Subject: a robot arm that moves from bench to bench

Hello,

We equip small assembly workshops and expect to sell about 200 arms a year. Their runs are short, so an arm works at one bench in the morning and another after lunch. We need a portable six-axis collaborative robot arm with no separate control cabinet. It has to come back to a bench without being taught again.

It must carry 3 kg, counted at the tool flange. Its working radius is 587 mm, from the shoulder axis to the middle of the flange with the tool pointing down. Every joint should reach 180°/s. The base and the last two joints need ±240°, the three between ±150°. It should return to a point within ±0.05 mm.

One person carries it, so no more than 13 kg, not counting anything that stays on the bench. The base, with its plugs but without cords, must fit on 250 × 200 mm. Our benches have six M6 threads, evenly spaced on a 149 mm circle.

Power comes from a 48 V battery or an adapter, anywhere from 30 to 60 V DC, with a typical draw of 150 W. The workshops are at 5 to 40 °C, with dust and splashes: IP54.

Tools fit ISO 9409-1-50-4-M6. They plug into an eight-pin M8 socket and need 24 V at 1 A in all, three inputs and two outputs.

People work beside it and teach it by hand. No cable may hang outside the arm. If power fails it must hold its load, and someone must be able to free a joint by hand. The emergency stop should bring it to rest under control (category 1), in two channels that don't depend on software, with a connection for an outside stop.

Regards,
Workshop equipment purchasing

---

**What the shoulder has to hold**

The payload gives 3 × 9.81 × 0.587 = 17 N m at the shoulder. The arm's own weight brings this to about 45 N m, a high estimate until parts are weighed, as it counts the castings as aluminium. Stopping is worse. From 180°/s to rest in 0.25 s is 12.6 rad/s². With about 2.4 kg m² of arm and payload that adds 30 N m, so a downward move at full reach needs about 75 N m for a moment.

The elbow holds about 21 N m. The first wrist joint carries the payload at up to √(117² + 108²) = 159 mm, which is 4.7 N m, plus about 2 N m for what hangs on it. On a level bench the base joint only accelerates.

**Splitting 587 mm**

The upper arm is 260 mm and the forearm 210 mm between axes, and the wrist adds 117 mm. Upper arm and forearm lie side by side, 110 mm apart, so that the elbow can fold. Links in one plane would be slimmer, but would meet long before 150°.

**Two drive sizes for six joints**

Motors in the base with belts would lighten the arm, but five drive paths would have to pass through the base joint, and would leave no room for the cables. Each joint therefore has its own motor, gear, brake and electronics in one cartridge.

A single cartridge size would be simplest. The small one gives 10 N m, far under the shoulder's 45. Large ones in the wrist would weigh about 0.8 kg more each. At 470, 470 and 587 mm that adds 12 N m, and the shoulder would need 57 N m against its 49. So there are two sizes: large for base, shoulder and elbow, small for the wrist.

The gear is a 100:1 strain wave set. A planetary gear with 3 arcminutes of play would let the tool move 0.5 mm at full reach, ten times the tolerance.

- Large: a 0.7 N m motor gives 49 N m at 70% efficiency, and the gear is rated 52 N m. The peak is 82 N m.
- Small: the size 14 gear sets the rated 10 N m; the peak is 28 N m.

At 180°/s the motors turn 3,000 rpm. A crossed roller bearing, 12 mm wide, carries each output's load and tilting moment in one row. Hardened dowels back the screws from gear to output flange, and others return the reaction to the shell.

**Holding a load on battery power**

A spring-applied disc brake has no play, but needs a large coil that draws current whenever the arm runs. I use a 5 mm pin that a spring pushes between the four teeth of a ring on the motor shaft. Its small solenoid holds it back with 0.7 W.

The ring is clamped between two friction washers, so that a pin which drops at speed doesn't break the gear. In a large joint, 2 faces × 0.3 × 100 N × 14.55 mm = 0.87 N m, against about 0.46 from the loaded arm. The price is play: at the pin's 22 mm radius, pin and tooth leave 64° of motor travel, or 0.64° at the joint. A pin that first lands on a tooth lets the motor turn up to 90°, so a joint can sink by 0.9°, and further if the clutch slips as the load is caught. Without such slip, shoulder, elbow and first wrist joint together let the tool sink up to 0.0157 × (629 + 369 + 159) = 18 mm at full reach with the flange turned outward. With the cap off and the link supported, a knob on the solenoid frees the joint.

**Returning to the same point**

Each joint has a motor encoder and an absolute output encoder. A ground centre tube brings the output angle back through the hollow shaft, so one reader sees both rings. A 19-bit step is 0.007 mm at full reach. Gear case, motor case and the encoder reader's support plate are centred by pilots with 0.01 mm of play.

The mounting plate stays on the bench. Two 6 mm dowels, one in a slot in the foot, bring the pedestal back to its place, and four M6 screws release it.

**Eight wires through a turning joint**

Motor, brake and encoder leads for five joints would fill about 70% of the first centre tube's 8.8 mm lining, too tightly to twist. So each joint has its own drive board, and at most eight wires run on: drive rail and return on two each, logic rail, brake line and a CAN pair. They are tied on both sides of the length that twists, and lie untwisted in mid travel. They have 3 mm of slack; a 270° twist takes up about 0.8. The nylon lining stops 1.5 mm short of the lead guide, so that it can grow.

**A controller without a cabinet**

Power board and computer stand in a box on the pedestal's side, behind a flat panel with the stop button and sockets. The braking resistor reaches into the column. Putting everything in the column would save width, but would hide the boards from service.

Each stop channel passes one contact of the button and one pair of the outside stop's socket. The drives ramp down in 0.25 s; after 0.5 s a timer in each channel cuts the drive rail and brake line.

**Shapes that suit 200 arms a year**

Shells, pedestal and forearm are hollow, and the shells branch. Milling them from solid wastes most of the block, and die casting tools don't pay at this number. They are sand cast in magnesium AZ91E with walls mostly 3.3 to 4.5 mm thick, and seats, bores, rims, holes and couplings are machined. The caps are turned from magnesium AZ31B. In aluminium, castings and caps would weigh 1.3 kg more, and the arm would miss its 13 kg. Wet magnesium corrodes where it touches steel, so these parts get a conversion coat after machining, and paint outside. It is also less stiff than aluminium, which the test of the arm's return has to cover.

The upper arm is round, so it is turned from 6061. At its waist, 74 mm outside and 68 inside, 82 N m gives 7 MPa. Stiffness matters there, not strength. Cartridge housings are turned 6061; shafts and brake hubs are 42CrMo4. Gaskets, thin flat rings and the flat plates are laser cut.

**Keeping splashes out of moving seams**

Links plug together as spigot and socket, with an O-ring and radial M3 screws. A silicone band covers the screws. At a turning seam it presses an acetal ring against the next shell, because silicone alone would grip the metal. Cap gaskets are squeezed from 1.5 to 1.2 mm against a metal stop.

**Bought parts**

Gear sets, roller bearings, frameless motors, encoders, solenoids, plugs and the computer module are bought. Bores and dowel holes in the gears and roller bearings are to order, so these come first in the schedule.

**Assembly and service**

The output bearing and gear are built first, then the motor. The motor slides in last, and its shaft is turned as the wave generator enters the cup. The output encoder's ring, reader, solenoid and board follow. The cartridge goes into its shell from the cap end, the harness is threaded and tied, and modules and links are joined from the pedestal outward. Caps close last. A drive board is reached through three cap screws, and a whole cartridge comes out as a unit once its joint is parted and its output flange is off.

**Check against the brief**

- Payload and radius: the radius is met, 260 + 210 + 117 = 587 mm. The shoulder should hold 3 kg, with an estimated 45 N m against 49, to be confirmed once parts are weighed and the motor's heat under this load is measured at 40 °C. With the flange turned outward the payload reaches 629 mm and adds 1.2 N m. This is the thinnest margin in the arm.
- Speed: the drives are sized for 180°/s from 44 V up, to be tested; missed below that, where the controller slows the arm. The motors must be wound for 30 V, the drive boards worked out for 44 / 30 = 1.5 times the current, and drive rail, fuse and the power board's 15 A inlet plug for 48 / 30 = 1.6 times.
- Travel: base and last two joints turn ±270°, as long as the other joints keep the links clear of each other and of the control box; missed in folded poses. The shoulder misses over the bench: at about 142° from upright the elbow housing, 44 mm in radius, touches the bench top, 248 mm below the shoulder axis. Toward the control box it can stop earlier still, at the supply plug. Where the box stands at the bench's edge, a bent arm can also reach down past the edge, and its forearm then meets the plug at about 120° from upright. With the elbow open, the first wrist joint turns ±175° with the tool pointing away from the forearm, but misses by a few degrees with the tool pointing at it. The elbow misses in folded poses: the wrist reaches the upper arm at about 150°, and well before that when the hand is turned toward it. The controller halts moves 25 mm before contact, as a smaller gap can crush a finger (ISO 13854); this costs further travel in the missed poses. A hand would need 100 mm, so the contact test must include one caught there. With 25 mm, the shoulder's 150° needs a pedestal 260 × cos 30° + 44 + 25 − 248 = 46 mm taller. On that, the wrist of an arm bent past the bench's edge would meet the supply plug at about 108°, so another place for the inlet has to be worked out first. The buyer must say whether any job needs the other missed poses.
- Return within ±0.05 mm, and return to a bench without new teaching: to be tested. One mounting plate comes with each arm; every further bench needs its own.
- Mass: to be weighed, with less than 0.2 kg to spare. The budget is 12.9 kg plus 0.53 for the plate. The parts add up to about 13.25 kg and the wires to an estimated 0.1, so 13.25 + 0.1 − 0.53 = 12.82 kg is carried. A taller pedestal adds 0.1 kg, and stronger drive boards and a thicker drive rail can use up what is left.
- Base: met, 83 + 97 + 50 = 230 mm by 166 with the supply plug, against 250 × 200. This is moulded on its cord, as a plug with a screwed cord grip is longer and stands further into the arm's way.
- Bench threads, tool flange and tool socket: met, with six 6.6 mm holes on a 149 mm circle, four M6 threads on 50 mm round a 31.5 mm recess, and an eight-pin M8 socket. The 24 V supply at 1 A, three inputs and two outputs take seven of its pins, and are to be tested.
- Supply range: 30 to 60 V is allowed for, with the lower speed noted. This and the typical 150 W are to be tested.
- IP54: to be tested. The supply inlet is a sealed M12, L-coded for 63 V and 16 A a pin, as a GX20 only keeps dust out. It has two pins on each pole, as the drive rail's peak of 13 A at 48 V becomes 21 A at 30 V.
- 5 to 40 °C: to be tested.
- Hand teaching and contact forces: to be tested. Torque comes from motor current and the encoders, with no force sensor. With the arm stretched out and its first five joints turning together, the flange can strike at 3.14 × √((0.629 + 0.369 + 0.159)² + (0.629 + 0.108)²) = 4.3 m/s, so beside people computer and drive boards each hold the speed to what the contact test allows, which slows the work.
- No outside cables: met on the arm, as the harness runs inside from the power board to the tool end.
- Holding without power: met by calculation, with 0.87 N m against 0.46 in a large joint and 0.31 against 0.07 in a small one, after up to 0.9° of sink a joint and any slip of the clutch, which is to be tested. The tool's 18 mm of sink can press on a hand and stays open: the contact test must include it, and the buyer must say how much the jobs allow. Less sink needs a ring with more teeth. Freeing by hand: the knob lifts the pin by 2.2 mm, 0.7 mm clear of the teeth, but a cap must come off, and the push that then turns the gear is to be measured.
- Stop: two hardware channels and a socket for an outside stop are provided; the timing is to be tested.

The model that follows doesn't have the taller pedestal and the inlet's new place yet, nor the motors wound for 30 V with their drive boards, drive rail, fuse and inlet plug. These hold up its release, as does the contact test, which sets the speed beside people.

design.py (build123d, millimetres) builds the pieces and their assembly, and ends with product, the parts list, where each made piece names the folder of its shop programs. Its other words: bodies: what moves as one, the first standing still; joins: how the copies of a body hold; joints: a tree, each at 0 in the pose drawn; couples: gears, screws, belts and cables; cables: drawn only; order: each copy with the way it comes from, and how far; show: about six seconds of the product at work; stands: false if it is held, hung or bolted down; mounted: what a wall, door or bench holds; edge: stands at a table's edge; yearly: how many are made in a year; spec: the ratings, loads, sizes and flows of such a product; drives: what moves each axis; tools: tool points with their payload; tolerances: datums, sizes and fits that matter, by piece. Part 1 of 4:

FILE: design.py
"""Portable six-axis collaborative arm: 3 kg payload, 587 mm radius, controller in the pedestal."""

import functools
import math
from collections import defaultdict
from types import SimpleNamespace as Sizes

from build123d import *


# ---------------------------------------------------------------- skeleton
PEDESTAL_H = 174  # underside of the foot to the base shell
UPPER_ARM, FOREARM = 260, 210  # axis to axis
ELBOW_OFFSET = 48  # elbow shell to the forearm's middle
POSE = Sizes(base=18.5, shoulder=40.2, elbow=-92, wrist_1=52.8, wrist_2=21, wrist_3=35)
TRAVEL = Sizes(base=270, shoulder=175, elbow=175, wrist_1=175, wrist_2=270, wrist_3=270)  # each way; J2 and J4 count it as -85 to 265
SPEED, RATIO, PAYLOAD = 180, 100, 3

# ---------------------------------------------------------------- fits and threads
SLIP, PRESS, BOND = 0.04, 0.01, 0.05  # on the diameter; the pressed journals are ground to k5
PILOT = 0.01  # H6/h5, where gear, motor and encoders are centred
EDGE = 0.4  # lead-in on turned corners
PITCH = {2: 0.4, 2.5: 0.45, 3: 0.5, 4: 0.7, 6: 1.0}
CLEAR = {2: 2.4, 2.5: 2.9, 3: 3.4, 4: 4.5, 6: 6.6}
HEAD = {2: 3.8, 2.5: 4.5, 3: 5.5, 4: 7, 6: 10}  # ISO 4762
KEY = {2: 1.5, 2.5: 2, 3: 2.5, 4: 3, 6: 5}
COUNTERBORE = {2: 4.2, 2.5: 5, 3: 6}
SUNK_HEAD, SUNK_RIM = 6.72, 5.9  # ISO 10642 M3: the whole cone, and the head as it is made
PILOT_RUN = 2.5  # pitches of pilot hole below a blind thread
DRILL_POINT, JIG_POINT, REAM_STOCK = 140, 118, 0.2

# ---------------------------------------------------------------- couplings: a spigot in a socket, screwed radially under a band
# Heights count from the end face of the next shell
BAND_W, BAND_T, BAND_STRETCH, BAND_SQUEEZE = 8, 2, 1, 0.9
SLIDE_T, SLIDE_PLAY = 0.5, 0.3  # at a joint the band presses a slide ring on the shell's face, which seals the seam
NECK_END, NECK_WALL, SOCKET_FLOOR = 2.5, 3, -10
RADIAL_Z, RADIAL_SINK, RADIAL_THREAD = -3.6, 0.15, 6
DOWEL_D, DOWEL_L, DOWEL_Z, DOWEL_DEPTH, DOWEL_SLOT = 3, 6, -0.3, 3.5, 3.1
CORD, GROOVE_W, GROOVE_DEPTH, GROOVE_Z = 1.5, 2, 1.15, -8.7
# The O-ring sits on a thinner tip: it passes the slot and the screw holes unsqueezed, and a cone leads it into a bore of its own
TIP_STEP, TIP_Z, CONE_Z, CONE_ANGLE = 0.8, -5.4, -5.5, 20
CONE_END = CONE_Z - TIP_STEP / 2 / math.tan(math.radians(CONE_ANGLE))
SPIGOT_WALL, SPIGOT_SHORT, LEDGE = 6.5, 0.2, 3.5


def coupling_sizes(d, screws):
    neck = d - 2 * BAND_T
    bore = neck - 2 * NECK_WALL
    seal = bore - TIP_STEP
    return Sizes(d=d, neck=neck, bore=bore, spigot=bore - SLIP, seal=seal, tip=seal - SLIP, passage=bore - 2 * LEDGE, hollow=bore - 2 * SPIGOT_WALL,
                 groove=seal - 2 * GROOVE_DEPTH, angles=[(k + 0.5) * 360 / screws for k in range(screws)])


WIDE, MEDIUM, NARROW = coupling_sizes(92, 8), coupling_sizes(84, 8), coupling_sizes(66, 6)

# ---------------------------------------------------------------- drive cartridges
# Heights count from the shell's output end; x points to the port
SKIRT, SHELL_SEAT, SHELL_FLOOR = 3, 7, 9
ROLLER_W, ROLLER_NOSE, RECESS, CUP_WASHER_T, CUP_THREAD = 12, 3, 2, 1.5, 8
# Hardened dowels carry the torque from the cup to the bearing's hub and on to the flange: at 2.5 kN each, with the screws' friction,
# 185 N m in a large joint and 100 in a small one
HUB_PIN = Sizes(d=3, length=8, depth=4, spare=0.5)
# The reaction goes back through dowels too: two in the circular spline, shut in by the motor case, and long ones through gear case, roller bearing and shell.
# At 1.7 kN each in the magnesium casting these hold 220 N m in a large joint and 125 in a small one, where the slipping clutch gives 166 and 59 at most
SEAT_PIN_L, SPLINE_PIN_ANGLES, REAM_RUN = 20, (90, 270), 0.7
SPLINE_PIN_HOLE = 3.1  # the pilot centres the spline and its screws hold it; its dowels have room, and take over in a crash
# The gear case is a pot round the circular spline, with blind holes only. The greased room so has two seams, each with an O-ring: on the roller bearing's
# face, and on the motor case's spigot. That spigot goes in last, with the wave generator, and uneven radial screws clock it. Heights from the spline's back
SLEEVE = Sizes(wall=2.75, length=11.5, spigot=12, lead=1.4, taper=1, groove=1.6, screw=7, thread=6.5, head_room=0.3, angles=(45, 135, 225, 300))
SEAL_SHOULDER = Sizes(w=1.5, t=1, gap=0.5)  # of the output seal, in the outer ring; the inner ring is set back behind it
TUBE_D, TUBE_WALL, TUBE_LIP, TUBE_END_D, BUSH_WALL, BUSH_PLAY = 12, 1, 1, 11.5, 0.5, 0.2
TUBE_SEAL = Sizes(d=16, w=3, grip=0.1)  # in the shaft's nose; it keeps the gear's grease from brake and encoders
TUBE_BEARING = Sizes(d=21, w=5, inner=14.9, outer=18.1)  # 6801, in the brake hub
SHAFT_BORE, SHAFT_NOSE, SHAFT_STEP = 12.8, 18, 1.5
SHAFT_KEY = Sizes(w=2, length=8, sunk=1.2, hub=1)  # DIN 6885 A
BALL_D, BALL_OD, BALL_W, BALL_INNER, BALL_ABUT, BALL_HUB = 20, 32, 7, 23.8, 23.4, 36.5  # 6804
BALL_SEAT = BALL_OD + 0.02  # the front ring is bonded in, the rear one slides under the wave washer
SEAL_OD, SEAL_W, OUTPUT_SEAL_H = 26, 4, 3.5
WAVE_OD, WAVE_ID, WAVE_T, WAVE_H, WAVE_PRESS = 31.6, 26.4, 0.4, 1.6, 0.3
CLIP_T, CLIP_SLOT, CLIP_END, CLIP_EYE = 1.2, 1.3, 3.3, 2
CAM_CLIP, BRAKE_CLIP = Sizes(groove=17, back=2.4, lug=3.9, gap=3.6), Sizes(groove=23.9, back=3, lug=4.4, gap=4.2)  # DIN 471, 18 x 1.2 and 25 x 1.2
CAM_HUB_D, CAM_HUB_L, CAM_INSET = 26, 5, 0.3
RUN_GAP, ROTOR_COLLAR, CLAMP_GAP = 0.7, 1.3, 0.2
REAR_PLATE_T, REAR_LIP, REAR_LIP_BORE, REAR_FLANGE_L = 3, 1, 27, 8.5
PILLAR_ANGLES, PLATE_SCREW_ANGLES, PILLAR_AF = (47, 180, 313), (78, 258), 5
# The support plate stands on a skirt round the brake, piloted and dowelled on the rear plate; a rim on it centres the encoder reader
SUPPORT = Sizes(t=4, bore=34, pilot=1.5, rim=1, rim_w=1.5, screw_angles=(25, 150, 285), screw_l=25, dowel_angle=337, dowel_position=0.02, head_room=3, thread=7)
BOARD_PILLAR, PLATE_THREAD, BOARD_T, CAP_FLOAT = 6, 5.8, 1.6, 1
NOTCH_W, NOTCH_R = 11, 2.5
LEAD = Sizes(r=26, angle=221, hole=5, slot=4, relief=6)  # the motor lead lies in slots that are open to the rim, and goes in with its plug on
BRAKE = Sizes(socket=2.3, web=2.5, foot=0.6, sleeve=25, flats=24, recess=20.4, mouth=24.6, seat_d=27, flange_t=1.2, bolt_r=8.2, bolts=4,
              clip=3, plate_t=1, lining_t=1, lining_d=33, play=0.2, ring_d=36, teeth=4, tooth_w=5, tooth_t=1.5, tip_d=45, root_r=2.5)
# A wave spring clamps the toothed ring between two dry friction washers. At a friction of 0.3 it slips at 0.87 N m in a large cartridge and 0.31
# in a small one, where the loaded arm gives back 0.46 and 0.07; at 0.4 it still spares the gears. Wear of 0.3 costs a tenth of the preload
BRAKE_SPRING = Sizes(bore=25.6, d=31.6, turns=3, waves=4, free=5.8, fitted=2.5, press=0.2)
BRAKE.backing = BRAKE.clip + CLIP_T  # heights from the rear bearing
BRAKE.spring = BRAKE.backing + BRAKE.plate_t
BRAKE.tension = BRAKE.spring + BRAKE_SPRING.fitted
BRAKE.toothed = BRAKE.tension + BRAKE.plate_t + BRAKE.lining_t
BRAKE.flange = BRAKE.toothed + BRAKE.tooth_t + BRAKE.lining_t
BRAKE.seat = BRAKE.flange + BRAKE.flange_t
BRAKE.bearing = BRAKE.flange - TUBE_BEARING.w
# The pins drop after the drives have stopped the arm. Should one drop at 3000 rpm, its spring of 0.25 N sinks its 2 g by 0.8 in the 3.6 ms between two teeth,
# and the ring's blow of 2 kN bends it with 240 MPa and a tooth with 960. It floats in the coil; a hardened guide in the support plate takes the blow
SOLENOID = Sizes(r=22, angle=113, d=15, length=10.5, ears=22, ear_w=5, ear_t=1.2, thread=4.5, pin=5, plunger=6, stem=2.5, loose=0.4, stroke=2.2,
                 knob_d=6, knob_t=1, knob_gap=0.8, play=0.5)  # its knob frees the brake by hand
PIN_GUIDE = Sizes(d=8, press=0.02, play=0.05, head_d=10, head_t=1.5, pocket=10)
ENCODER = Sizes(motor_d=33, motor_w=2, output_d=23.6, output_w=1.8, hub_d=15.5, hub_l=3, set_angles=(0, 90), gap=0.5,
                reader_d=44, hole=16.5, screw_r=19.2, angles=(20, 200), outlet=(9.2, -13.4))
# The harness is tied on both sides of the length that twists: to a tongue of the drive board, and to the anchor under the flange's screws
GUIDE = Sizes(d=11.4, head=1.5, spigot=4, press=0.04, mouth=1, gap=1.5)  # rounds the mouth of the centre tube; the nylon bush grows into the gap
# The anchor's nose is cut back to a shallow saddle, so that the tie bears on the wires alone. Its depths count from the disc
ANCHOR = Sizes(t=2, bore=7, d=9.6, saddle=2.3, cut=0.5, tie=3, end=5.3)
TIE = Sizes(r=4.3, w=2.5, t=1, head=(3.3, 5, 4.7), play=0.3, x=-11.3, bite=0.2)


def drive_sizes(**given):
    """A cartridge's catalogue sizes, and the heights that follow from them."""
    D = Sizes(**given)
    D.cup = SHELL_SEAT + ROLLER_W
    D.spline = D.cup + D.cup_l
    D.case = D.spline + D.spline_w
    D.spline_thread = D.spline_screw_l - D.spline_w + 1
    D.spline_pin = D.case - CLAMP_GAP - D.spline_pin_l
    D.spline_pin_seat = D.spline - D.spline_pin + HUB_PIN.spare
    D.spigot = D.od - 2 * SLEEVE.wall
    D.face_ring = D.cavity / 2 + D.bolt_r - 1.5
    D.cam_hub = D.spline + CAM_INSET - CAM_HUB_L
    D.nose = D.cam_hub - CLIP_SLOT - CLIP_END
    D.seal = D.case + RUN_GAP
    D.bearing = D.seal + SEAL_W + 0.5
    D.key = (D.cam_hub + D.case - CAM_INSET) / 2
    D.rotor = D.bearing + BALL_W + RUN_GAP + ROTOR_COLLAR
    D.stator = D.rotor + (D.rotor_l - D.stack) / 2
    D.winding_floor = D.stator - D.winding - 1.2
    D.stator_step = D.motor_d - 2 * D.rim + 0.6
    D.rotor_ring = D.rotor + D.rotor_l + CLAMP_GAP  # it stops on the shaft's shoulder, clear of the bonded rotor
    D.rear_bearing = D.rotor + D.rotor_l + RUN_GAP + ROTOR_COLLAR
    D.plate = D.rear_bearing + 3
    D.plate_spigot = D.stator + D.stack + CLAMP_GAP
    D.brake = D.rear_bearing + BALL_W
    D.shaft_end = D.brake + BRAKE.socket - CLAMP_GAP
    D.foot = D.plate + REAR_PLATE_T
    D.rings = D.brake + BRAKE.seat + ENCODER.motor_w
    D.reader = D.rings + ENCODER.gap
    D.support = D.reader - SUPPORT.t
    D.tube_end = D.rings + ENCODER.hub_l
    D.board = D.reader + BOARD_PILLAR
    D.cap_floor = D.board + BOARD_T + D.cap_pillar + CAP_FLOAT
    D.floor = NECK_END - D.web
    D.disc = D.floor - ANCHOR.t
    D.cup_pin = D.cup + D.boss_t - CLAMP_GAP - HUB_PIN.length
    D.hub_angles = [(k + 0.5) * 360 / D.hub_screws for k in range(D.hub_screws)]
    D.pin_angles = [k * 360 / D.hub_screws for k in range(0, D.hub_screws, 2)]
    D.bolt_angles = [k * 360 / D.bolts for k in range(D.bolts)]
    D.spline_angles = [a + 180 / D.bolts for a in D.bolt_angles]
    D.seat_angles = D.spline_angles[::3]
    D.short_angles = D.bolt_angles[1::4]
    D.long_angles = [a for a in D.bolt_angles if a not in D.short_angles]
    return D


LARGE = drive_sizes(name="Large", od=76, waist=65, rear_od=75, pillar_r=34.5, notch_x=32.5, skirt=61, cap_pillar=5, cap_screw_l=6, spring_t=0.35, spring_load=100,
                    roller_d=70, roller_pilot=55, roller_split=50, bolt_r=32, bolts=12, hub_d=44, hub_pilot=28, hub_r=17.5, hub_screw=4, hub_screw_l=20, hub_screws=8, web=5,
                    pitch_d=50.8, cup_l=21.3, boss_d=32, boss_t=4.3, boss_bore=16, cup_r=12, cup_screw=4, cup_screw_l=12, cavity=53,
                    spline_d=70, spline_w=7.5, spline_r=31, spline_screw=3, spline_screw_l=16, spline_pin_l=12, anchor_holes=8,
                    motor_d=60, stack=14, winding=4.5, rim=1.8, gap_d=43, rotor_bore=33, rotor_l=16, lead_d=3, lead_r=25.8, rated=49, peak=82)
SMALL = drive_sizes(name="Small", od=58.5, waist=54, rear_od=60, pillar_r=27.3, notch_x=26.8, skirt=46.2, cap_pillar=23, cap_screw_l=8, spring_t=0.25, spring_load=36,
                    roller_d=55, roller_pilot=40, roller_split=36, bolt_r=24.5, bolts=8, hub_d=30, hub_pilot=15, hub_r=10, hub_screw=3, hub_screw_l=16, hub_screws=6, web=4,
                    pitch_d=35.56, cup_l=18.5, boss_d=26.5, boss_t=3, boss_bore=14.5, cup_r=10, cup_screw=3, cup_screw_l=10, cavity=37.2,
                    spline_d=50, spline_w=6, spline_r=22, spline_screw=2.5, spline_screw_l=12, spline_pin_l=10, anchor_holes=12,
                    motor_d=50, stack=8, winding=4, rim=1.6, gap_d=35, rotor_bore=26, rotor_l=12, lead_d=2.2, lead_r=23.4, rated=10, peak=28)

# ---------------------------------------------------------------- shells and caps
# The origin is where the port's axis meets the joint's; out, top, seam and collar are measured from there. From its collar on, a shell is bored
SHOULDER = Sizes(name="Shoulder", drive=LARGE, coupling=WIDE, out=62, top=59, port=53, front_d=93, belly_d=97.5, belly_z=8, cap_d=93,
                 seam=39.5, slant=10.5, wall=3.5, blend=3.5, crown=4, dish_d=60, bore=88, collar=26)
ELBOW = Sizes(name="Elbow", drive=LARGE, coupling=MEDIUM, out=62, top=59, port=47, front_d=85, belly_d=88, belly_z=8, cap_d=84.5,
              seam=36.5, slant=10.5, wall=3.5, blend=2.5, crown=3.5, dish_d=58, bore=79, collar=24)
WRIST = Sizes(name="Wrist", drive=SMALL, coupling=NARROW, out=71, top=60, port=38, front_d=67.5, belly_d=70, belly_z=-6, cap_d=65.5,
              seam=23.5, slant=20, wall=3.3, blend=2.5, crown=2.5, dish_d=45, bore=61.5, collar=-62)
SKIRT_GAP, SEAT_MARGIN, CORE_STOCK, FLANGE_RIM = 0.6, 2, 2, 9.5
CAP_DISH, CAP_RELIEF, CAP_SCREW_SINK, CAP_SCREW_BORE = 1, 1.8, 3, 5.2
SEAL_WASHER = Sizes(bore=2.7, d=5, t=0.5)  # under the cap screws
CAP_GASKET = Sizes(t=1.5, gap=1.2, inset=0.1)  # silicone, 40 Shore A
LIP = Sizes(inset=2, h=2.4, play=0.08)  # on the shell's rim: it holds the gasket, and centres and stops the cap; the pillars only draw the cap down
PAUSE = Sizes(d=19, head=22, depth=11, ring_d=42, ring_t=1.5)  # light ring and pause button on the last cap
LAMP = Sizes(r=16, w=5, t=1.6, windows=6, window_d=3)  # LED ring under that cap

# ---------------------------------------------------------------- links
UPPER_WAIST_D, UPPER_WAIST_Z, UPPER_BORE = 74, 82, 68
# Forearm sections round the elbow and along the tube: inner point (x, z), outer point (x, z), width
FOREARM_ROWS = [((42, 40), (-42, 40), 84), ((42.5, 37.5), (-42, 14), 83), ((44, 36), (-31, -19), 81), ((47, 35), (-3, -34), 78), ((54, 34.5), (28, -36), 73),
                ((70, 33.5), (62, -34), 67), ((95, 31.5), (95, -31.5), 63), ((120, 31), (120, -31), 62), ((143, 31.5), (143, -31.5), 63), ((161.5, 33), (161.5, -33), 66)]
FOREARM_WALL, FOREARM_BORE, COLLAR_T = 3.5, 44, 3.5

# ---------------------------------------------------------------- tool end; its face is ISO 9409-1-50-4-M6
TOOL = Sizes(d=67, body=-31, face=-37, flange_d=63, recess_d=31.5, recess=6, bolt_r=25, thread=9, pin_d=6, pin_depth=7, pin_angle=270,
             room_d=41, ledge=-26, relief_d=32, relief=3.3, board_d=40, screw_r=17.8, screw_angles=(30, 210), screw_thread=4.2,
             port_z=-19, button_angles=(0, 270), socket_angle=180, spot_d=15, spot_r=32)
BUTTON = Sizes(d=12, pitch=0.75, head=14, depth=11, stroke=1)
TOOL_SOCKET = Sizes(d=10, pitch=0.75, head=13, depth=11)  # M8 socket, 8 pins

# ---------------------------------------------------------------- pedestal and side box
FOOT_D, FOOT_H, FLARE_H, COLUMN_D, FLARE_R, FOOT_R = 129, 15, 62, 93, 40, 25
BOLT_R, BOLT_RECESS, BOLT_SEAT, BOLT_ANGLES = 55, 13, 25, (45, 135, 225, 315)
FOOT_DOWEL = Sizes(d=6, length=16, depth=9, proud=8, r=58, angles=(90, 270), slot=7)  # the foot takes the first in a hole, the second in a slot
PLATE = Sizes(d=166, t=12, hole_r=74.5, holes=6, first=30, bore=80)
COLUMN_BORE, COLUMN_FLAT, COLUMN_CORNER, COLUMN_ROOF, COLUMN_NECK = 84, -30.3, 6, 157, 50
COVER = Sizes(d=104, flat=-33.8, corner=6, t=3, recess=3.2, play=0.3, screw_r=47.5, angles=(0, 112, 248), thread=6)
BOX = Sizes(back=-35.5, face=-97, w=60, low=5, high=161, wall=3, floor=3.8, edge=2, corner=15, play=0.2, screw_y=21.5, screw_z=(34, 132), panel_t=3, panel_inset=4.2, thread=6)
# Box, panel and cover bear metal on metal; their gaskets lie in rebates
BOX_GASKET, FOAM = Sizes(t=1, gap=0.8, w=4, play=0.3), Sizes(t=3, gap=2, w=2.5, lip=1, play=0.1)
WINDOW = Sizes(w=34, low=16, high=153, corner=7)
CARRIER = Sizes(w=52, low=27, high=139, t=3, corner=3)
STOP_AT, ANTENNA_AT, INLET_AT = (-14, 144), (-14, 96), (-14, 26)  # y and z on the panel
NETWORK_AT, IO_AT, GUARD_AT = (13, 26), (13, 52), (13, 78)  # Ethernet, signals and an outside stop, all clear of a palm on the button
STOP_D, STOP_STROKE, ANTENNA_D, PANEL_PLAY = 16, 4, 6.35, 0.2
M12_SOCKET = Sizes(d=16, pitch=1.5, head=20, depth=14)
SUPPLY = Sizes(thread=12, pitch=1, rim=3, top=11, ring_d=18, end=50)  # M12 power inlet and its plug; heights from the panel's face
SHORTING = Sizes(thread=12, pitch=1, bore=9.6, tip=-3, seat=3, nut_d=14.5, nut_l=9, cap_l=7)  # M12 plug, IEC 61076-2-101; it stands in for an outside stop
POWER = Sizes(w=48, length=100, z=83, pillar=6, posts=[(y, z) for y in (-20, 20) for z in (-29, 29)], stack=12)
COMPUTER = Sizes(w=46, length=65, tall=7, socket=4, link=(9, 25.5), link_l=5, radio=(-4, -28.5), signals=(4, 28.5), network=(12, 28.5), socket_l=8)
RESISTOR = Sizes(length=49, w=15, h=15, z=83, lugs=((-10.7, -19.8), (10.7, 19.8)), lug_t=2.5, tag=7, switch=(3.6, 16, 7.5))

# ---------------------------------------------------------------- plugs and cables
# Plugs: body width, depth and height. Seats: middle of the body on its board, and the way its mouth faces; 7 or more is free before each mouth
PLUG = Sizes(bus=(20.5, 8.4, 3.4), motor=(16.5, 8.4, 3.4), stop=(17, 6.8, 2.4),
             two=(4.5, 5.4, 2.9), four=(6.5, 5.4, 2.9), eight=(10.5, 5.4, 2.9), inlet=(10.2, 5.2, 11))
DRIVE_SEATS = Sizes(tube=(-18.8, 0, 0), port=(14.2, 0, 0), motor=(-2.6, -17, 180), brake=(4, 21, 270), encoder=(9.2, -20.2, 90), pause=(11, 14.6, 90))
INLET_PITCH, INLET_PIN = 5, 1.8
POWER_SEATS = Sizes(bus=(11, 44.5, 90), stop=(-12.5, 45, 90), resistor=(-10.5, -44.5, 270), inlet=(14, -42, 0), computer=(9, 35, 270))
TOOL_SEATS = Sizes(bus=(0, 12.8, 270), free=(9, -6.8, 270), point=(3, -6.8, 270), socket=(-6, -6.8, 270))
POWER_D, CAN_D, WIRE_D, LEAD_D, INLET_WIRE_D, DATA_D, CORD_D = 3.2, 2, 1.6, 1.2, 2.4, 3, 7
PAIR_Y, CABLE_H, CABLE_R, NOTCH_DEPTH = 1.9, 1.8, 9.6, 1.9
# The harness's bundles: the side that they leave a plug on, their lane under the board's tie and in the tube, and the angle at which they lie in the saddle
POWER_BUNDLE, SIGNAL_BUNDLE = Sizes(d=POWER_D, side=PAIR_Y, lane=1, saddle=29), Sizes(d=CAN_D, side=-PAIR_Y, lane=-1.6, saddle=-42)
TOOL_BUNDLE = Sizes(d=CAN_D, side=0, lane=0, saddle=0)  # the tool needs no drive rail
SLACK = Sizes(crests=5, sway=2.2)  # it snakes through each centre tube, 3 longer than taut; a twist of 270 takes up 0.8

ON_Z = (Align.CENTER, Align.CENTER, Align.MIN)
UNDER_Z = (Align.CENTER, Align.CENTER, Align.MAX)


# ================================================================ shared features
def polar(r, angle):
    return r * math.cos(math.radians(angle)), r * math.sin(math.radians(angle))


def on_circle(r, angles, z=0, down=False):
    """Places on a bolt circle; their z points up, or down."""
    return [Location((*polar(r, a), z), (180 * down, 0, 0)) for a in angles]


def on_rim(r, angles, z):
    """Places round a cylinder; their z points outward."""
    return [Location(Plane((*polar(r, a), z), x_dir=(0, 0, 1), z_dir=(*polar(1, a), 0))) for a in angles]


def evenly(count, start=0):
    return [start + k * 360 / count for k in range(count)]


def half_section(*corners, edge=EDGE, sharp=()):
    """Half section of a round piece from (diameter, height) corners, with a lead-in on its square outside corners."""
    points = [Vector(d / 2, z) for d, z in corners]
    around = list(zip(points[-1:] + points, points, points[1:] + points[:1]))
    sense = sum(p.cross(after).Z for _, p, after in around)
    broken = [p for (before, p, after), corner in zip(around, corners)
              if edge and p.X > 0 and corner not in sharp and (p - before).cross(after - p).Z * sense > 0
              and abs((p - before).dot(after - p)) < 1e-6 and min((p - before).length, (after - p).length) > 2.4 * edge]
    with BuildSketch(Plane.XZ) as section:
        Polygon(*[(p.X, p.Y) for p in (points if sense > 0 else points[::-1])], align=None)
        if broken:
            chamfer([v for v in section.vertices() if any((Vector(v) - p).length < 1e-6 for p in broken)], edge)
    return section.sketch


def ring_section(bore, d, low, high, edge=0):
    return half_section((bore, low), (d, low), (d, high), (bore, high), edge=edge)


def turned(section):
    with BuildPart() as part:
        revolve(section, Axis.Z)
    return part.part


def point_of(d, angle=DRILL_POINT):
    return d / 2 / math.tan(math.radians(angle / 2))


def pilot_of(d, depth):
    """Diameter and full depth of the pilot hole of a blind thread."""
    return d - PITCH[d], depth + PILOT_RUN * PITCH[d]


@functools.cache
def tapped_hole(d, depth):
    core, deep = pilot_of(d, depth)
    return turned(half_section((0, 0.5), (d, 0.5), (d, -depth), (core, -depth), (core, -deep), (0, -deep - point_of(core)), edge=0))


@functools.cache
def reamed_hole(d, depth):
    core = d - REAM_STOCK
    return turned(half_section((0, 0.5), (d, 0.5), (d, -depth), (core, -depth), (0, -depth - point_of(core, JIG_POINT)), edge=0))


@functools.cache
def dowel_seat(d, depth):
    """A blind hole that is reamed with its bolt circle."""
    core, deep = d - REAM_STOCK, depth + REAM_RUN
    return turned(half_section((0, 0.5), (d, 0.5), (d, -depth), (core, -depth), (core, -deep), (0, -deep - point_of(core)), edge=0))


@functools.cache
def plain_hole(d, depth):
    return turned(ring_section(0, d, -depth, 0.5))


@functools.cache
def sunk_hole(depth, sink=0):
    """Countersunk clearance hole for M3."""
    mouth = SUNK_HEAD + 2 * sink
    return turned(half_section((0, 0.2), (mouth + 0.4, 0.2), (CLEAR[3], (CLEAR[3] - mouth) / 2), (CLEAR[3], -depth), (0, -depth), edge=0))


def neck_section(C):
    return ring_section(0, C.neck, -BAND_W, NECK_END, EDGE) + ring_section(0, C.neck, -BAND_W, 0)


def socket_wall(C):
    return (C.bore, CONE_Z), (C.seal, CONE_END), (C.seal, SOCKET_FLOOR)


def spigot_wall(C, tip):
    return (C.tip, tip), (C.tip, TIP_Z), (C.spigot, TIP_Z), (C.spigot, NECK_END)


def socket_section(C):
    """The socket's bore, with its lead-in."""
    return half_section((0, NECK_END), (C.bore + 2 * EDGE, NECK_END), (C.bore, NECK_END - EDGE), *socket_wall(C), (0, SOCKET_FLOOR), edge=0)


def socket_holes(C):
    """Screw holes and the dowel's slot in a neck."""
    with BuildPart() as holes:
        with Locations(*on_rim(C.neck / 2, C.angles, RADIAL_Z)):
            add(sunk_hole(NECK_WALL + 0.5, RADIAL_SINK))
        with Locations((C.bore / 2 + NECK_WALL / 2, 0, DOWEL_Z - DOWEL_D / 2 - 0.3)):
            Box(NECK_WALL + 1, DOWEL_SLOT, 10, align=ON_Z)
    return holes.part


def spigot_cuts(C, blind):
    """O-ring groove, radial threads and dowel hole of a spigot."""
    with BuildPart() as cuts:
        revolve(ring_section(C.groove, C.bore + 1, GROOVE_Z, GROOVE_Z + GROOVE_W), Axis.Z)
        with Locations(*on_rim(C.spigot / 2, C.angles, RADIAL_Z)):
            add(tapped_hole(3, RADIAL_THREAD) if blind else plain_hole(3, SPIGOT_WALL + 1.5))
        with Locations(*on_rim(C.spigot / 2, [0], DOWEL_Z)):
            add(reamed_hole(DOWEL_D, DOWEL_DEPTH))
    return cuts.part


def cable_notch(D):
    """The harness passes the cartridge on the port's side."""
    with BuildSketch() as notch:
        with Locations((D.notch_x, 0)):
            RectangleRounded(20, NOTCH_W, NOTCH_R + 0.5, align=(Align.MIN, Align.CENTER))
    return notch.sketch


def rim_slot(r, angle, width, length=20):
    """A slot with a round end on a circle, open to the rim."""
    with BuildSketch() as slot:
        with PolarLocations(r + length / 2, 1, angle):
            SlotCenterToCenter(length, width)
    return slot.sketch


def solenoid_outline(play=0):
    """Body and ears of the brake solenoid, about its own axis."""
    S = SOLENOID
    with BuildSketch() as outline:
        Circle(S.d / 2 + play)
        SlotCenterToCenter(S.ears, S.ear_w + 2 * play, rotation=90)
    return outline.sketch


SOLENOID_AT = Rot(0, 0, SOLENOID.angle) * Pos(SOLENOID.r, 0)
SOLENOID_EARS = [tuple((SOLENOID_AT * Pos(0, side * SOLENOID.ears / 2)).position)[:2] for side in (-1, 1)]


# ================================================================ shells, caps, gaskets and bands
def port_frame(S):
    return Location(Plane((S.port + BAND_W, 0, 0), x_dir=(0, 0, -1), z_dir=(1, 0, 0)))


def seam_plane(S, above=0):
    return Plane(Pos(0, 0, S.seam) * Rot(0, -S.slant, 0)).offset(above)


def barrel_d(S, z):
    """Diameter at height z of the swelling barrel that shell and cap share."""
    arc = Edge.make_three_point_arc((S.front_d / 2, -S.out), (S.belly_d / 2, S.belly_z), (S.cap_d / 2, S.top))
    return 2 * (arc.arc_center.X + math.sqrt(arc.radius**2 - (z - arc.arc_center.Y) ** 2))


def barrel_section(S, low, high, inset=0):
    with BuildSketch(Plane.XZ) as section:
        with BuildLine():
            side = ThreePointArc(*[(barrel_d(S, z) / 2 - inset, z) for z in (low, (low + high) / 2, high)])
            Polyline(side @ 1, (0, high), (0, low), side @ 0)
        make_face()
    return section.sketch


def shell_skin(S):
    """The barrel with its port blended in."""
    with BuildPart() as skin:
        revolve(barrel_section(S, -S.out, S.top), Axis.Z)
        skin.part = skin.part.rotate(Axis.Z, 180)
        with BuildSketch(Plane((0, 0, 0), x_dir=(0, 0, -1), z_dir=(1, 0, 0))):
            Circle(S.coupling.d / 2)
        extrude(amount=S.port)
        fillet(skin.edges().filter_by(GeomType.BSPLINE), S.blend)
    return skin.part


def shell_room(S, past=1):
    """The cored room, which runs out at the output, the port and the cap."""
    C, floor = S.coupling, SHELL_FLOOR - S.out
    with BuildPart() as room:
        revolve(barrel_section(S, floor, S.top + past, S.wall), Axis.Z)
        revolve(ring_section(S.bore - 2 * CORE_STOCK, S.belly_d, S.collar, S.top + past), Axis.Z, mode=Mode.SUBTRACT)
        fillet(room.edges().filter_by(GeomType.CIRCLE).sort_by(Axis.Z)[0], 1.5)
        revolve(ring_section(0, S.drive.roller_pilot - 2 * CORE_STOCK, -S.out - past, floor + 1), Axis.Z)
        room.part = room.part.rotate(Axis.Z, 180)
        branch, step = C.d - 2 * S.wall - 2, SOCKET_FLOOR - 3
        with Locations(port_frame(S)):
            add(turned(half_section((0, -S.port - BAND_W), (branch, -S.port - BAND_W), (branch, step - (branch - C.passage) / 2), (C.passage, step),
                                    (C.passage, NECK_END + past), (0, NECK_END + past), edge=0)))
    return room.part


def rim_outline(S, inset):
    """An ellipse in the plane of the seam, so far inside the barrel at the middle of the gasket."""
    slant = math.radians(S.slant)
    reach = [side * barrel_d(S, S.seam + side * S.belly_d / 2 * math.tan(slant)) / 2 / math.cos(slant) for side in (1, -1)]
    with BuildSketch() as outline:
        with Locations((sum(reach) / 2 + CAP_GASKET.gap / 2 * math.tan(slant), 0)):
            Ellipse((reach[0] - reach[1]) / 2 - inset, barrel_d(S, S.seam) / 2 - inset)
    return outline.sketch


def bore_end(S):
    return max(S.collar - 1, SHELL_FLOOR + 1 - S.out)


def shell(S):
    C, D, front = S.coupling, S.drive, -S.out
    with BuildPart() as part:
        add(shell_skin(S))
        split(bisect_by=seam_plane(S), keep=Keep.BOTTOM)
        extrude(seam_plane(S) * rim_outline(S, LIP.inset), LIP.h)
        with Locations(port_frame(S)):
            add(turned(neck_section(C)))
            add(turned(socket_section(C)), mode=Mode.SUBTRACT)
            add(socket_holes(C), mode=Mode.SUBTRACT)
        add(shell_room(S), mode=Mode.SUBTRACT)
        revolve(ring_section(0, S.bore, bore_end(S), S.top), Axis.Z, mode=Mode.SUBTRACT)
        skirt, seat = C.neck + SKIRT_GAP, D.roller_d + SEAT_MARGIN
        with Locations((0, 0, front)):  # skirt over the neck, pilot bore and seat of the cartridge
            add(turned(half_section((0, 0), (skirt + 2 * EDGE, 0), (skirt, EDGE), (skirt, SKIRT), (D.roller_pilot, SKIRT), (D.roller_pilot, SHELL_SEAT),
                                    (seat, SHELL_SEAT), (seat, SHELL_FLOOR + 1), (0, SHELL_FLOOR + 1), edge=0)), mode=Mode.SUBTRACT)
        with Locations(*on_circle(D.bolt_r, D.long_angles, front + SKIRT, down=True)):
            add(sunk_hole(SHELL_SEAT), mode=Mode.SUBTRACT)
        with Locations(*on_circle(D.bolt_r, D.short_angles, front + SKIRT, down=True)):  # the cartridge's own screw heads clock it
            add(plain_hole(COUNTERBORE[3], SHELL_FLOOR - SKIRT), mode=Mode.SUBTRACT)
        with Locations(*on_circle(D.bolt_r, D.seat_angles, front + SKIRT, down=True)):
            add(plain_hole(HUB_PIN.d, SHELL_FLOOR - SKIRT), mode=Mode.SUBTRACT)
    return part.part


def make_shoulder_shell():
    return shell(SHOULDER)


def make_elbow_shell():
    return shell(ELBOW)


def make_wrist_shell():
    return shell(WRIST)


def cap_mouth(S):
    """Height of the cap's blank below the lowest point of the seam."""
    return math.floor(S.seam - S.belly_d / 2 * math.tan(math.radians(S.slant)))


def cap_section(S):
    low, floor = cap_mouth(S), S.drive.cap_floor - S.out
    relief = 2 * S.drive.pillar_r - 8
    with BuildSketch(Plane.XZ) as section:
        with BuildLine():
            side = ThreePointArc(*[(barrel_d(S, z) / 2, z) for z in (low, (low + S.top) / 2, S.top)])
            Polyline(side @ 1, (0, S.top), (0, floor + CAP_RELIEF), (relief / 2, floor + CAP_RELIEF), (relief / 2, floor), (S.bore / 2, floor), (S.bore / 2, low), side @ 0)
        make_face()
        fillet(section.vertices().group_by(Axis.Y)[-1].sort_by(Axis.X)[-1], S.crown)
    return section.sketch


def cap(S, button=False):
    with BuildPart() as part:
        revolve(cap_section(S), Axis.Z)
        split(bisect_by=seam_plane(S, CAP_GASKET.gap), keep=Keep.TOP)
        extrude(seam_plane(S) * rim_outline(S, LIP.inset - LIP.play), LIP.h, mode=Mode.SUBTRACT)
        revolve(half_section((0, S.top - CAP_DISH), (S.dish_d, S.top - CAP_DISH), (S.dish_d + 2 * CAP_DISH, S.top), (0, S.top), edge=0), Axis.Z, mode=Mode.SUBTRACT)
        with Locations(*on_circle(S.drive.pillar_r, PILLAR_ANGLES, S.top)):
            CounterBoreHole(CLEAR[2.5] / 2, CAP_SCREW_BORE / 2, CAP_SCREW_SINK, depth=S.top + S.out - S.drive.cap_floor)
        if button:
            Hole((PAUSE.d + PANEL_PLAY) / 2)
            with PolarLocations(LAMP.r, LAMP.windows):
                Hole(LAMP.window_d / 2)
    return part.part


def make_shoulder_cap():
    return cap(SHOULDER)


def make_elbow_cap():
    return cap(ELBOW)


def make_wrist_cap():
    return cap(WRIST)


def make_button_cap():
    return cap(WRIST, button=True)


def gasket_outline(S):
    with BuildSketch() as outline:
        add(rim_outline(S, CAP_GASKET.inset))
        add(rim_outline(S, LIP.inset), mode=Mode.SUBTRACT)
    return outline.sketch


def flat(outline, thickness):
    with BuildPart() as part:
        extrude(outline, thickness)
    return part.part


def make_shoulder_gasket():
    return flat(gasket_outline(SHOULDER), CAP_GASKET.t)


def make_elbow_gasket():
    return flat(gasket_outline(ELBOW), CAP_GASKET.t)


def make_wrist_gasket():
    return flat(gasket_outline(WRIST), CAP_GASKET.t)


JOINT_BAND_W, LINK_BAND_W = BAND_W - SLIDE_T + BAND_SQUEEZE, BAND_W + NECK_END - 0.1


def band(C, width):
    """Drawn slack; stretched on its neck it stands half its stretch higher."""
    with BuildPart() as part:
        Cylinder(C.d / 2, width, align=ON_Z)
        Hole((C.neck - BAND_STRETCH) / 2)
    return part.part


def make_shoulder_band():
    return band(WIDE, JOINT_BAND_W)


def make_elbow_band():
    return band(MEDIUM, JOINT_BAND_W)


def make_wrist_band():
    return band(NARROW, JOINT_BAND_W)


def make_shoulder_link_band():
    return band(WIDE, LINK_BAND_W)


def make_elbow_link_band():
    return band(MEDIUM, LINK_BAND_W)


def make_wrist_link_band():
    return band(NARROW, LINK_BAND_W)


def slide_ring_outline(C):
    with BuildSketch() as outline:
        Circle(C.d / 2)
        Circle((C.neck + SLIDE_PLAY) / 2, mode=Mode.SUBTRACT)
    return outline.sketch


def make_shoulder_slide_ring():
    return flat(slide_ring_outline(WIDE), SLIDE_T)


def make_elbow_slide_ring():
    return flat(slide_ring_outline(MEDIUM), SLIDE_T)


def make_wrist_slide_ring():
    return flat(slide_ring_outline(NARROW), SLIDE_T)


def light_ring_outline():
    with BuildSketch() as outline:
        Circle(PAUSE.ring_d / 2)
        Circle((PAUSE.d + PANEL_PLAY) / 2, mode=Mode.SUBTRACT)
    return outline.sketch


def make_light_ring():
    with BuildPart() as ring:
        extrude(light_ring_outline(), PAUSE.ring_t)
    return ring.part


# ================================================================ output flanges
def flange_section(S):
    C, D, bore = S.coupling, S.drive, TUBE_D - 2 * TUBE_WALL
    pocket, pilot, end = C.bore - 2 * FLANGE_RIM, D.hub_pilot - SLIP, SHELL_SEAT + RECESS - CLAMP_GAP
    return half_section((pocket, SOCKET_FLOOR), *spigot_wall(C, SOCKET_FLOOR), (D.hub_d, NECK_END), (D.hub_d, SHELL_SEAT), (pilot, SHELL_SEAT),
                        (pilot, end), (bore, end), (bore, D.floor), (pocket, D.floor))


def flange(S):
    D = S.drive
    with BuildPart() as part:
        revolve(flange_section(S), Axis.Z)
        with Locations(*on_circle(D.hub_r, D.hub_angles)):
            Hole(CLEAR[D.hub_screw] / 2)
        with Locations(*on_circle(D.hub_r, D.pin_angles)):
            Hole(HUB_PIN.d / 2)
        add(spigot_cuts(S.coupling, blind=True), mode=Mode.SUBTRACT)
    return part.part


def make_shoulder_flange():
    return flange(SHOULDER)


def make_elbow_flange():
    return flange(ELBOW)


def make_wrist_flange():
    return flange(WRIST)


def anchor_section(D):
    """Its disc spreads the screws' heads over the flange, and its nose takes the tie."""
    d, end, mouth = 2 * D.hub_r + HEAD[D.hub_screw] + 1.5, D.disc - ANCHOR.end, TUBE_D - BUSH_PLAY - 2 * (TUBE_WALL + BUSH_WALL)
    return half_section((mouth, D.floor), (d, D.floor), (d, D.disc), (ANCHOR.d, D.disc), (ANCHOR.d, end), (ANCHOR.bore, end), (ANCHOR.bore, D.disc), edge=0.3)


def tie_groove(D):
    return [D.disc - ANCHOR.tie + side * (TIE.w + TIE.play) / 2 for side in (-1, 1)]


def anchor_angles(D):
    """Its holes let it be clocked by quarter turns."""
    return evenly(D.anchor_holes, D.hub_angles[0])


def anchor(D):
    with BuildPart() as part:
        revolve(anchor_section(D), Axis.Z)
        revolve(ring_section(2 * TIE.r, ANCHOR.d + 1, *tie_groove(D)), Axis.Z, mode=Mode.SUBTRACT)
        with Locations((ANCHOR.saddle, 0, D.disc - ANCHOR.cut)):
            Box(ANCHOR.d, 2 * ANCHOR.d, ANCHOR.end, align=(Align.MAX, Align.CENTER, Align.MAX), mode=Mode.SUBTRACT)
        with Locations(*on_circle(D.hub_r, anchor_angles(D))):
            Hole(CLEAR[D.hub_screw] / 2)
    return part.part


def make_large_harness_anchor():
    return anchor(LARGE)


def make_small_harness_anchor():
    return anchor(SMALL)


# ================================================================ made pieces of the cartridges
GEAR_THREAD, PIN_SEAT = 10, HUB_PIN.depth + HUB_PIN.spare
REAR_SCREW_ANGLES, LEAD_AT = sorted(SUPPORT.screw_angles + PLATE_SCREW_ANGLES), polar(LEAD.r, LEAD.angle)


def gear_case_section(D):
    front, rear, sleeve, pilot, step = D.cup - RECESS, D.case + SLEEVE.length, D.spigot + PILOT, D.spline_d + PILOT, D.case - CLAMP_GAP
    return half_section((D.roller_d + PILOT, front), (D.od, front), (D.od, rear), (sleeve, rear), (sleeve, step), (pilot, step - (sleeve - pilot) / 2), (pilot, D.spline),
                        (D.cavity, D.spline), (D.cavity, D.cup), (D.roller_d + PILOT, D.cup))


def sleeve_groove(D):
    """Diameter and heights of the O-ring's groove; it lies inside the screws, so that no hole passes the ring."""
    return D.spigot + 2 * GROOVE_DEPTH, D.case + SLEEVE.groove, D.case + SLEEVE.groove + GROOVE_W


def sleeve_screws(D, d):
    return on_rim(d / 2, SLEEVE.angles, D.case + SLEEVE.screw)


def gear_case(D):
    with BuildPart() as part:
        revolve(gear_case_section(D), Axis.Z)
        revolve(ring_section(D.spline_d, *sleeve_groove(D)), Axis.Z, mode=Mode.SUBTRACT)
        revolve(ring_section(D.face_ring - GROOVE_W, D.face_ring + GROOVE_W, D.cup, D.cup + GROOVE_DEPTH), Axis.Z, mode=Mode.SUBTRACT)
        with Locations(*on_circle(D.bolt_r, D.bolt_angles, D.cup, down=True)):
            add(tapped_hole(3, GEAR_THREAD), mode=Mode.SUBTRACT)
        with Locations(*on_circle(D.spline_r, D.spline_angles, D.spline)):
            add(tapped_hole(D.spline_screw, D.spline_thread), mode=Mode.SUBTRACT)
        with Locations(*on_circle(D.bolt_r, D.seat_angles, D.cup, down=True)):
            add(dowel_seat(HUB_PIN.d, PIN_SEAT), mode=Mode.SUBTRACT)
        with Locations(*on_circle(D.spline_r, SPLINE_PIN_ANGLES, D.spline)):
            add(dowel_seat(HUB_PIN.d, D.spline_pin_seat), mode=Mode.SUBTRACT)
        with Locations(*sleeve_screws(D, D.od)):
            add(sunk_hole(SLEEVE.wall + 0.5, RADIAL_SINK), mode=Mode.SUBTRACT)
    return part.part


def make_large_gear_case():
    return gear_case(LARGE)


def make_small_gear_case():
    return gear_case(SMALL)


def motor_case_section(D):
    seat, hub_top = D.motor_d + BOND, D.bearing + BALL_W
    return half_section((D.cavity, D.case), (D.spigot - SLEEVE.taper, D.case), (D.spigot, D.case + SLEEVE.lead), (D.spigot, D.case + SLEEVE.spigot),
                        (D.rear_od, D.case + SLEEVE.spigot), (D.rear_od, D.plate),
                        (seat, D.plate), (seat, D.stator), (D.stator_step, D.stator), (D.stator_step, hub_top), (BALL_SEAT, hub_top), (BALL_SEAT, D.bearing),
                        (SEAL_OD, D.bearing), (SEAL_OD, D.seal), (D.cavity, D.seal))


def motor_case_waist(D):
    return D.case + SLEEVE.length, D.plate - REAR_FLANGE_L


def motor_case(D):
    with BuildPart() as part:
        revolve(motor_case_section(D), Axis.Z)
        revolve(ring_section(D.waist, D.rear_od + 1, *motor_case_waist(D)), Axis.Z, mode=Mode.SUBTRACT)
        revolve(ring_section(BALL_HUB, D.stator_step, D.winding_floor, D.stator), Axis.Z, mode=Mode.SUBTRACT)  # room for the end windings
        with Locations(*on_circle(D.spline_r, D.spline_angles, D.case, down=True)):  # room for the heads of the spline's screws
            add(plain_hole(COUNTERBORE[D.spline_screw], D.spline_screw + SLEEVE.head_room), mode=Mode.SUBTRACT)
        with Locations(*sleeve_screws(D, D.spigot)):
            add(tapped_hole(3, SLEEVE.thread), mode=Mode.SUBTRACT)
        with Locations(*on_circle(D.pillar_r, REAR_SCREW_ANGLES, D.plate)):
            add(tapped_hole(2.5, PLATE_THREAD), mode=Mode.SUBTRACT)
        extrude(Pos(0, 0, D.plate) * cable_notch(D), -REAR_FLANGE_L, mode=Mode.SUBTRACT)
        if D is SMALL:
            with Locations((*LEAD_AT, D.plate)):
                add(plain_hole(LEAD.hole, LEAD.relief), mode=Mode.SUBTRACT)
    return part.part


def make_large_motor_case():
    return motor_case(LARGE)


def make_small_motor_case():
    return motor_case(SMALL)


def rear_plate_section(D):
    """Its spigot centres it, and backs up the stator's bond."""
    front, spigot, lip = D.plate_spigot, D.motor_d + BOND - PILOT, D.brake + WAVE_H
    pilot, step = D.skirt - PILOT, D.foot + SUPPORT.pilot
    return half_section((D.stator_step, front), (spigot, front), (spigot, D.plate), (D.rear_od, D.plate), (D.rear_od, D.foot), (pilot, D.foot), (pilot, step), (BALL_HUB, step),
                        (BALL_HUB, lip + REAR_LIP), (REAR_LIP_BORE, lip + REAR_LIP), (REAR_LIP_BORE, lip), (BALL_SEAT, lip), (BALL_SEAT, D.rear_bearing),
                        (D.stator_step, D.rear_bearing), edge=0.3)


def rear_plate(D):
    with BuildPart() as part:
        revolve(rear_plate_section(D), Axis.Z)
        revolve(ring_section(BALL_HUB, D.stator_step, D.rear_bearing - 1, D.plate), Axis.Z, mode=Mode.SUBTRACT)
        with Locations(*on_circle(D.pillar_r, REAR_SCREW_ANGLES, D.foot)):
            add(plain_hole(CLEAR[2.5], REAR_PLATE_T), mode=Mode.SUBTRACT)
        with Locations(*on_circle(D.pillar_r, [SUPPORT.dowel_angle], D.foot)):
            add(plain_hole(DOWEL_D, REAR_PLATE_T), mode=Mode.SUBTRACT)
        extrude(rim_slot(LEAD.r, LEAD.angle, LEAD.hole), D.reader, mode=Mode.SUBTRACT)
        extrude(Pos(0, 0, D.plate) * cable_notch(D), REAR_PLATE_T, mode=Mode.SUBTRACT)
    return part.part


def make_large_rear_plate():
    return rear_plate(LARGE)


def make_small_rear_plate():
    return rear_plate(SMALL)


SHAFT_THREAD = 4

def shaft_section(D):
    journal, seat, collar = BALL_D + PRESS, D.rotor_bore - BOND, D.rotor_bore + 2 * SHAFT_STEP
    cam_end, abut, seat_end = D.case - CAM_INSET, D.bearing + BALL_W, D.rotor_ring
    nose, seal = SHAFT_NOSE + PRESS, D.nose + TUBE_SEAL.w
    return half_section((TUBE_SEAL.d, D.nose), (nose, D.nose), (nose, cam_end), (journal, cam_end), (journal, abut), (BALL_ABUT, abut),
                        (BALL_ABUT, abut + RUN_GAP), (collar, abut + RUN_GAP), (collar, D.rotor), (seat, D.rotor), (seat, seat_end), (journal, seat_end),
                        (journal, D.shaft_end), (SHAFT_BORE, D.shaft_end), (SHAFT_BORE, seal), (TUBE_SEAL.d, seal), edge=0.3)


def key_seat(D):
    return on_rim(SHAFT_NOSE / 2 - SHAFT_KEY.sunk, [0], D.key)[0]


def shaft(D):
    with BuildPart() as part:
        revolve(shaft_section(D), Axis.Z)
        revolve(ring_section(CAM_CLIP.groove, BALL_D, D.cam_hub - CLIP_SLOT, D.cam_hub), Axis.Z, mode=Mode.SUBTRACT)
        with BuildSketch(key_seat(D)):
            SlotOverall(SHAFT_KEY.length, SHAFT_KEY.w)
        extrude(amount=SHAFT_KEY.w, mode=Mode.SUBTRACT)
        with Locations(*on_circle(BRAKE.bolt_r, evenly(BRAKE.bolts), D.shaft_end)):
            add(tapped_hole(2, SHAFT_THREAD), mode=Mode.SUBTRACT)
    return part.part


def make_large_motor_shaft():
    return shaft(LARGE)


def make_small_motor_shaft():
    return shaft(SMALL)


def rotor_ring_section(D):
    bore, d, rim = BALL_D + 0.1, D.rotor_bore + 2 * SHAFT_STEP, ROTOR_COLLAR - CLAMP_GAP
    return half_section((bore, 0), (d, 0), (d, rim), (BALL_ABUT, rim), (BALL_ABUT, rim + RUN_GAP), (bore, rim + RUN_GAP), edge=0)


def make_large_rotor_ring():
    return turned(rotor_ring_section(LARGE))


def make_small_rotor_ring():
    return turned(rotor_ring_section(SMALL))


def cup_washer_outline(D):
    with BuildSketch() as outline:
        Circle(D.boss_d / 2)
        Circle(TUBE_D / 2 + 1, mode=Mode.SUBTRACT)
        with Locations(*on_circle(D.cup_r, D.hub_angles)):
            Circle(CLEAR[D.cup_screw] / 2, mode=Mode.SUBTRACT)
    return outline.sketch


def cup_washer(D):
    with BuildPart() as part:
        extrude(cup_washer_outline(D), CUP_WASHER_T)
    return part.part


def make_large_cup_washer():
    return cup_washer(LARGE)


def make_small_cup_washer():
    return cup_washer(SMALL)


def tube_section(D):
    """It is bonded against a lip in the roller bearing's hub and runs in the brake hub's bearing; its shoulder sets the output encoder's ring."""
    bore, d, low, shoulder = TUBE_D - 2 * TUBE_WALL, TUBE_D - PILOT, SHELL_SEAT + RECESS + TUBE_LIP, D.rings - ENCODER.output_w
    return half_section((bore, low), (d, low), (d, shoulder), (TUBE_END_D, shoulder), (TUBE_END_D, D.tube_end), (bore, D.tube_end), edge=0.2)


def make_large_centre_tube():
    return turned(tube_section(LARGE))


def make_small_centre_tube():
    return turned(tube_section(SMALL))


def cable_bush(D):
    """Lines flange and centre tube, where the harness twists; it is bonded in the flange, and comes out with it."""
    with BuildPart() as bush:
        with Locations((0, 0, D.floor)):
            Cylinder((TUBE_D - BUSH_PLAY) / 2 - TUBE_WALL, D.tube_end - GUIDE.spigot - GUIDE.gap - D.floor, align=ON_Z)
        Hole((TUBE_D - BUSH_PLAY) / 2 - TUBE_WALL - BUSH_WALL)
    return bush.part


def make_large_cable_bush():
    return cable_bush(LARGE)


def make_small_cable_bush():
    return cable_bush(SMALL)


def lead_guide_section():
    spigot, bore = TUBE_D - 2 * TUBE_WALL + GUIDE.press, TUBE_D - BUSH_PLAY - 2 * (TUBE_WALL + BUSH_WALL)
    with BuildSketch(Plane.XZ) as section:
        Polygon((bore / 2, -GUIDE.spigot), (spigot / 2, -GUIDE.spigot), (spigot / 2, 0), (GUIDE.d / 2, 0), (GUIDE.d / 2, GUIDE.head), (bore / 2, GUIDE.head), align=None)
        fillet(section.vertices().group_by(Axis.Y)[-1].sort_by(Axis.X)[0], GUIDE.mouth)
        chamfer(section.vertices().group_by(Axis.Y)[0].sort_by(Axis.X)[-1], 0.2)
    return section.sketch


def make_lead_guide():
    return turned(lead_guide_section())


def support_section(D):
    recess, top = ENCODER.reader_d + SLIP, D.reader + SUPPORT.rim
    rim = ENCODER.reader_d + 2 * SUPPORT.rim_w
    return half_section((D.skirt, D.foot), (D.rear_od, D.foot), (D.rear_od, D.reader), (rim, D.reader), (rim, top), (recess, top), (recess, D.reader),
                        (SUPPORT.bore, D.reader), (SUPPORT.bore, D.support), (D.skirt, D.support), edge=0.3)


def support_plate(D):
    S = SOLENOID
    with BuildPart() as part:
        revolve(support_section(D), Axis.Z)
        extrude(cable_notch(D), D.board, mode=Mode.SUBTRACT)
        extrude(rim_slot(LEAD.r, LEAD.angle, LEAD.slot), D.board, mode=Mode.SUBTRACT)
        for angle in PLATE_SCREW_ANGLES:  # room for the heads of the rear plate's screws
            extrude(rim_slot(D.pillar_r, angle, COUNTERBORE[2.5]), D.foot + SUPPORT.head_room, mode=Mode.SUBTRACT)
        with Locations(*on_circle(D.pillar_r, SUPPORT.screw_angles, D.reader)):
            Hole(CLEAR[2.5] / 2)
        with Locations(*on_circle(D.pillar_r, PILLAR_ANGLES, D.reader)):
            add(tapped_hole(2.5, SUPPORT.thread), mode=Mode.SUBTRACT)
        with Locations(*on_circle(D.pillar_r, [SUPPORT.dowel_angle], D.foot, down=True)):
            add(reamed_hole(DOWEL_D, DOWEL_DEPTH), mode=Mode.SUBTRACT)
        extrude(Pos(0, 0, D.reader) * SOLENOID_AT * solenoid_outline(S.play), SUPPORT.rim, mode=Mode.SUBTRACT)
        with Locations(*on_circle(S.r, [S.angle], D.support)):
            Cylinder(PIN_GUIDE.pocket / 2, D.support - D.foot, align=UNDER_Z, mode=Mode.SUBTRACT)  # a small plate's skirt makes room for the pin
            Hole(PIN_GUIDE.d / 2)
        with Locations(*[(*ear, D.reader) for ear in SOLENOID_EARS]):
            add(tapped_hole(2, S.thread), mode=Mode.SUBTRACT)
        with Locations(*on_circle(ENCODER.screw_r, ENCODER.angles, D.reader)):
            Hole(2 / 2)
    return part.part


def make_large_support_plate():
    return support_plate(LARGE)


def make_small_support_plate():
    return support_plate(SMALL)


def pin_guide_section():
    G, bore = PIN_GUIDE, SOLENOID.pin + PIN_GUIDE.play
    return half_section((bore, -SUPPORT.t), (G.d + G.press, -SUPPORT.t), (G.d + G.press, 0), (G.head_d, 0), (G.head_d, G.head_t), (bore, G.head_t), edge=0.3)


def make_pin_guide():
    return turned(pin_guide_section())


HUB_TOP, HUB_FLATS = BRAKE.seat + ENCODER.motor_w - 0.1, BRAKE.toothed - CLAMP_GAP


def brake_hub_section():
    """It also carries the motor encoder's ring and the centre tube's bearing; the clutch comes off its other end."""
    B, pilot, seat, ball = BRAKE, BALL_D + PRESS + PILOT, BRAKE.seat_d - BOND, TUBE_BEARING.d - PRESS
    mouth, web = B.seat - CLAMP_GAP, B.socket + B.web
    return half_section((pilot, 0), (BALL_ABUT, 0), (BALL_ABUT, B.foot), (B.sleeve, B.foot), (B.sleeve, B.flange), (B.lining_d, B.flange), (B.lining_d, B.seat),
                        (seat, B.seat), (seat, HUB_TOP), (B.mouth, HUB_TOP), (B.mouth, mouth), (ball, mouth), (ball, B.bearing), (B.recess, B.bearing), (B.recess, web),
                        (SHAFT_BORE, web), (SHAFT_BORE, B.socket), (pilot, B.socket), edge=0.3)


def make_brake_hub():
    with BuildPart() as hub:
        revolve(brake_hub_section(), Axis.Z)
        revolve(ring_section(BRAKE_CLIP.groove, BRAKE.lining_d, BRAKE.clip, BRAKE.clip + CLIP_SLOT), Axis.Z, mode=Mode.SUBTRACT)
        with PolarLocations(BRAKE.flats / 2, 2):  # flats that drive the tension rings
            Box(BRAKE.sleeve, BRAKE.sleeve, HUB_FLATS, align=(Align.MIN, Align.CENTER, Align.MIN), mode=Mode.SUBTRACT)
        with Locations(*on_circle(BRAKE.bolt_r, evenly(BRAKE.bolts), BRAKE.socket + BRAKE.web)):
            add(plain_hole(2.2, BRAKE.web), mode=Mode.SUBTRACT)
    return hub.part


def tension_ring_outline():
    with BuildSketch() as bore:
        Circle((BRAKE.sleeve + BRAKE.play) / 2)
        Rectangle(BRAKE.flats + BRAKE.play, BRAKE.lining_d, mode=Mode.INTERSECT)
    with BuildSketch() as outline:
        Circle(BRAKE.lining_d / 2)
        add(bore.sketch, mode=Mode.SUBTRACT)
    return outline.sketch


def make_tension_ring():
    return flat(tension_ring_outline(), BRAKE.plate_t)


def friction_washer_outline():
    with BuildSketch() as outline:
        Circle(BRAKE.lining_d / 2)
        Circle((BRAKE.sleeve + BRAKE.play) / 2, mode=Mode.SUBTRACT)
    return outline.sketch


def make_friction_washer():
    return flat(friction_washer_outline(), BRAKE.lining_t)


def tooth_gap():
    """The gap between two teeth, about the x axis, with round roots."""
    half = 180 / BRAKE.teeth
    with BuildSketch() as gap:
        Polygon((0, 0), polar(BRAKE.tip_d, -half), polar(BRAKE.tip_d, half), align=None)
        Rectangle(3 * BRAKE.tip_d, BRAKE.tooth_w, rotation=half, mode=Mode.SUBTRACT)
        Rectangle(3 * BRAKE.tip_d, BRAKE.tooth_w, rotation=-half, mode=Mode.SUBTRACT)
        Circle(BRAKE.ring_d / 2, mode=Mode.SUBTRACT)
        fillet(gap.vertices().group_by(Axis.X)[0], BRAKE.root_r)
    return gap.sketch


def toothed_ring_outline():
    with BuildSketch() as outline:
        Circle(BRAKE.tip_d / 2)
        with PolarLocations(0, BRAKE.teeth, 180 / BRAKE.teeth):
            add(tooth_gap(), mode=Mode.SUBTRACT)
        Circle((BRAKE.sleeve + BRAKE.play) / 2, mode=Mode.SUBTRACT)
    return outline.sketch


def make_toothed_ring():
    return flat(toothed_ring_outline(), BRAKE.tooth_t)


# ================================================================ links and tool end
UPPER_SPAN = UPPER_ARM - SHOULDER.port - ELBOW.port - 2 * BAND_W
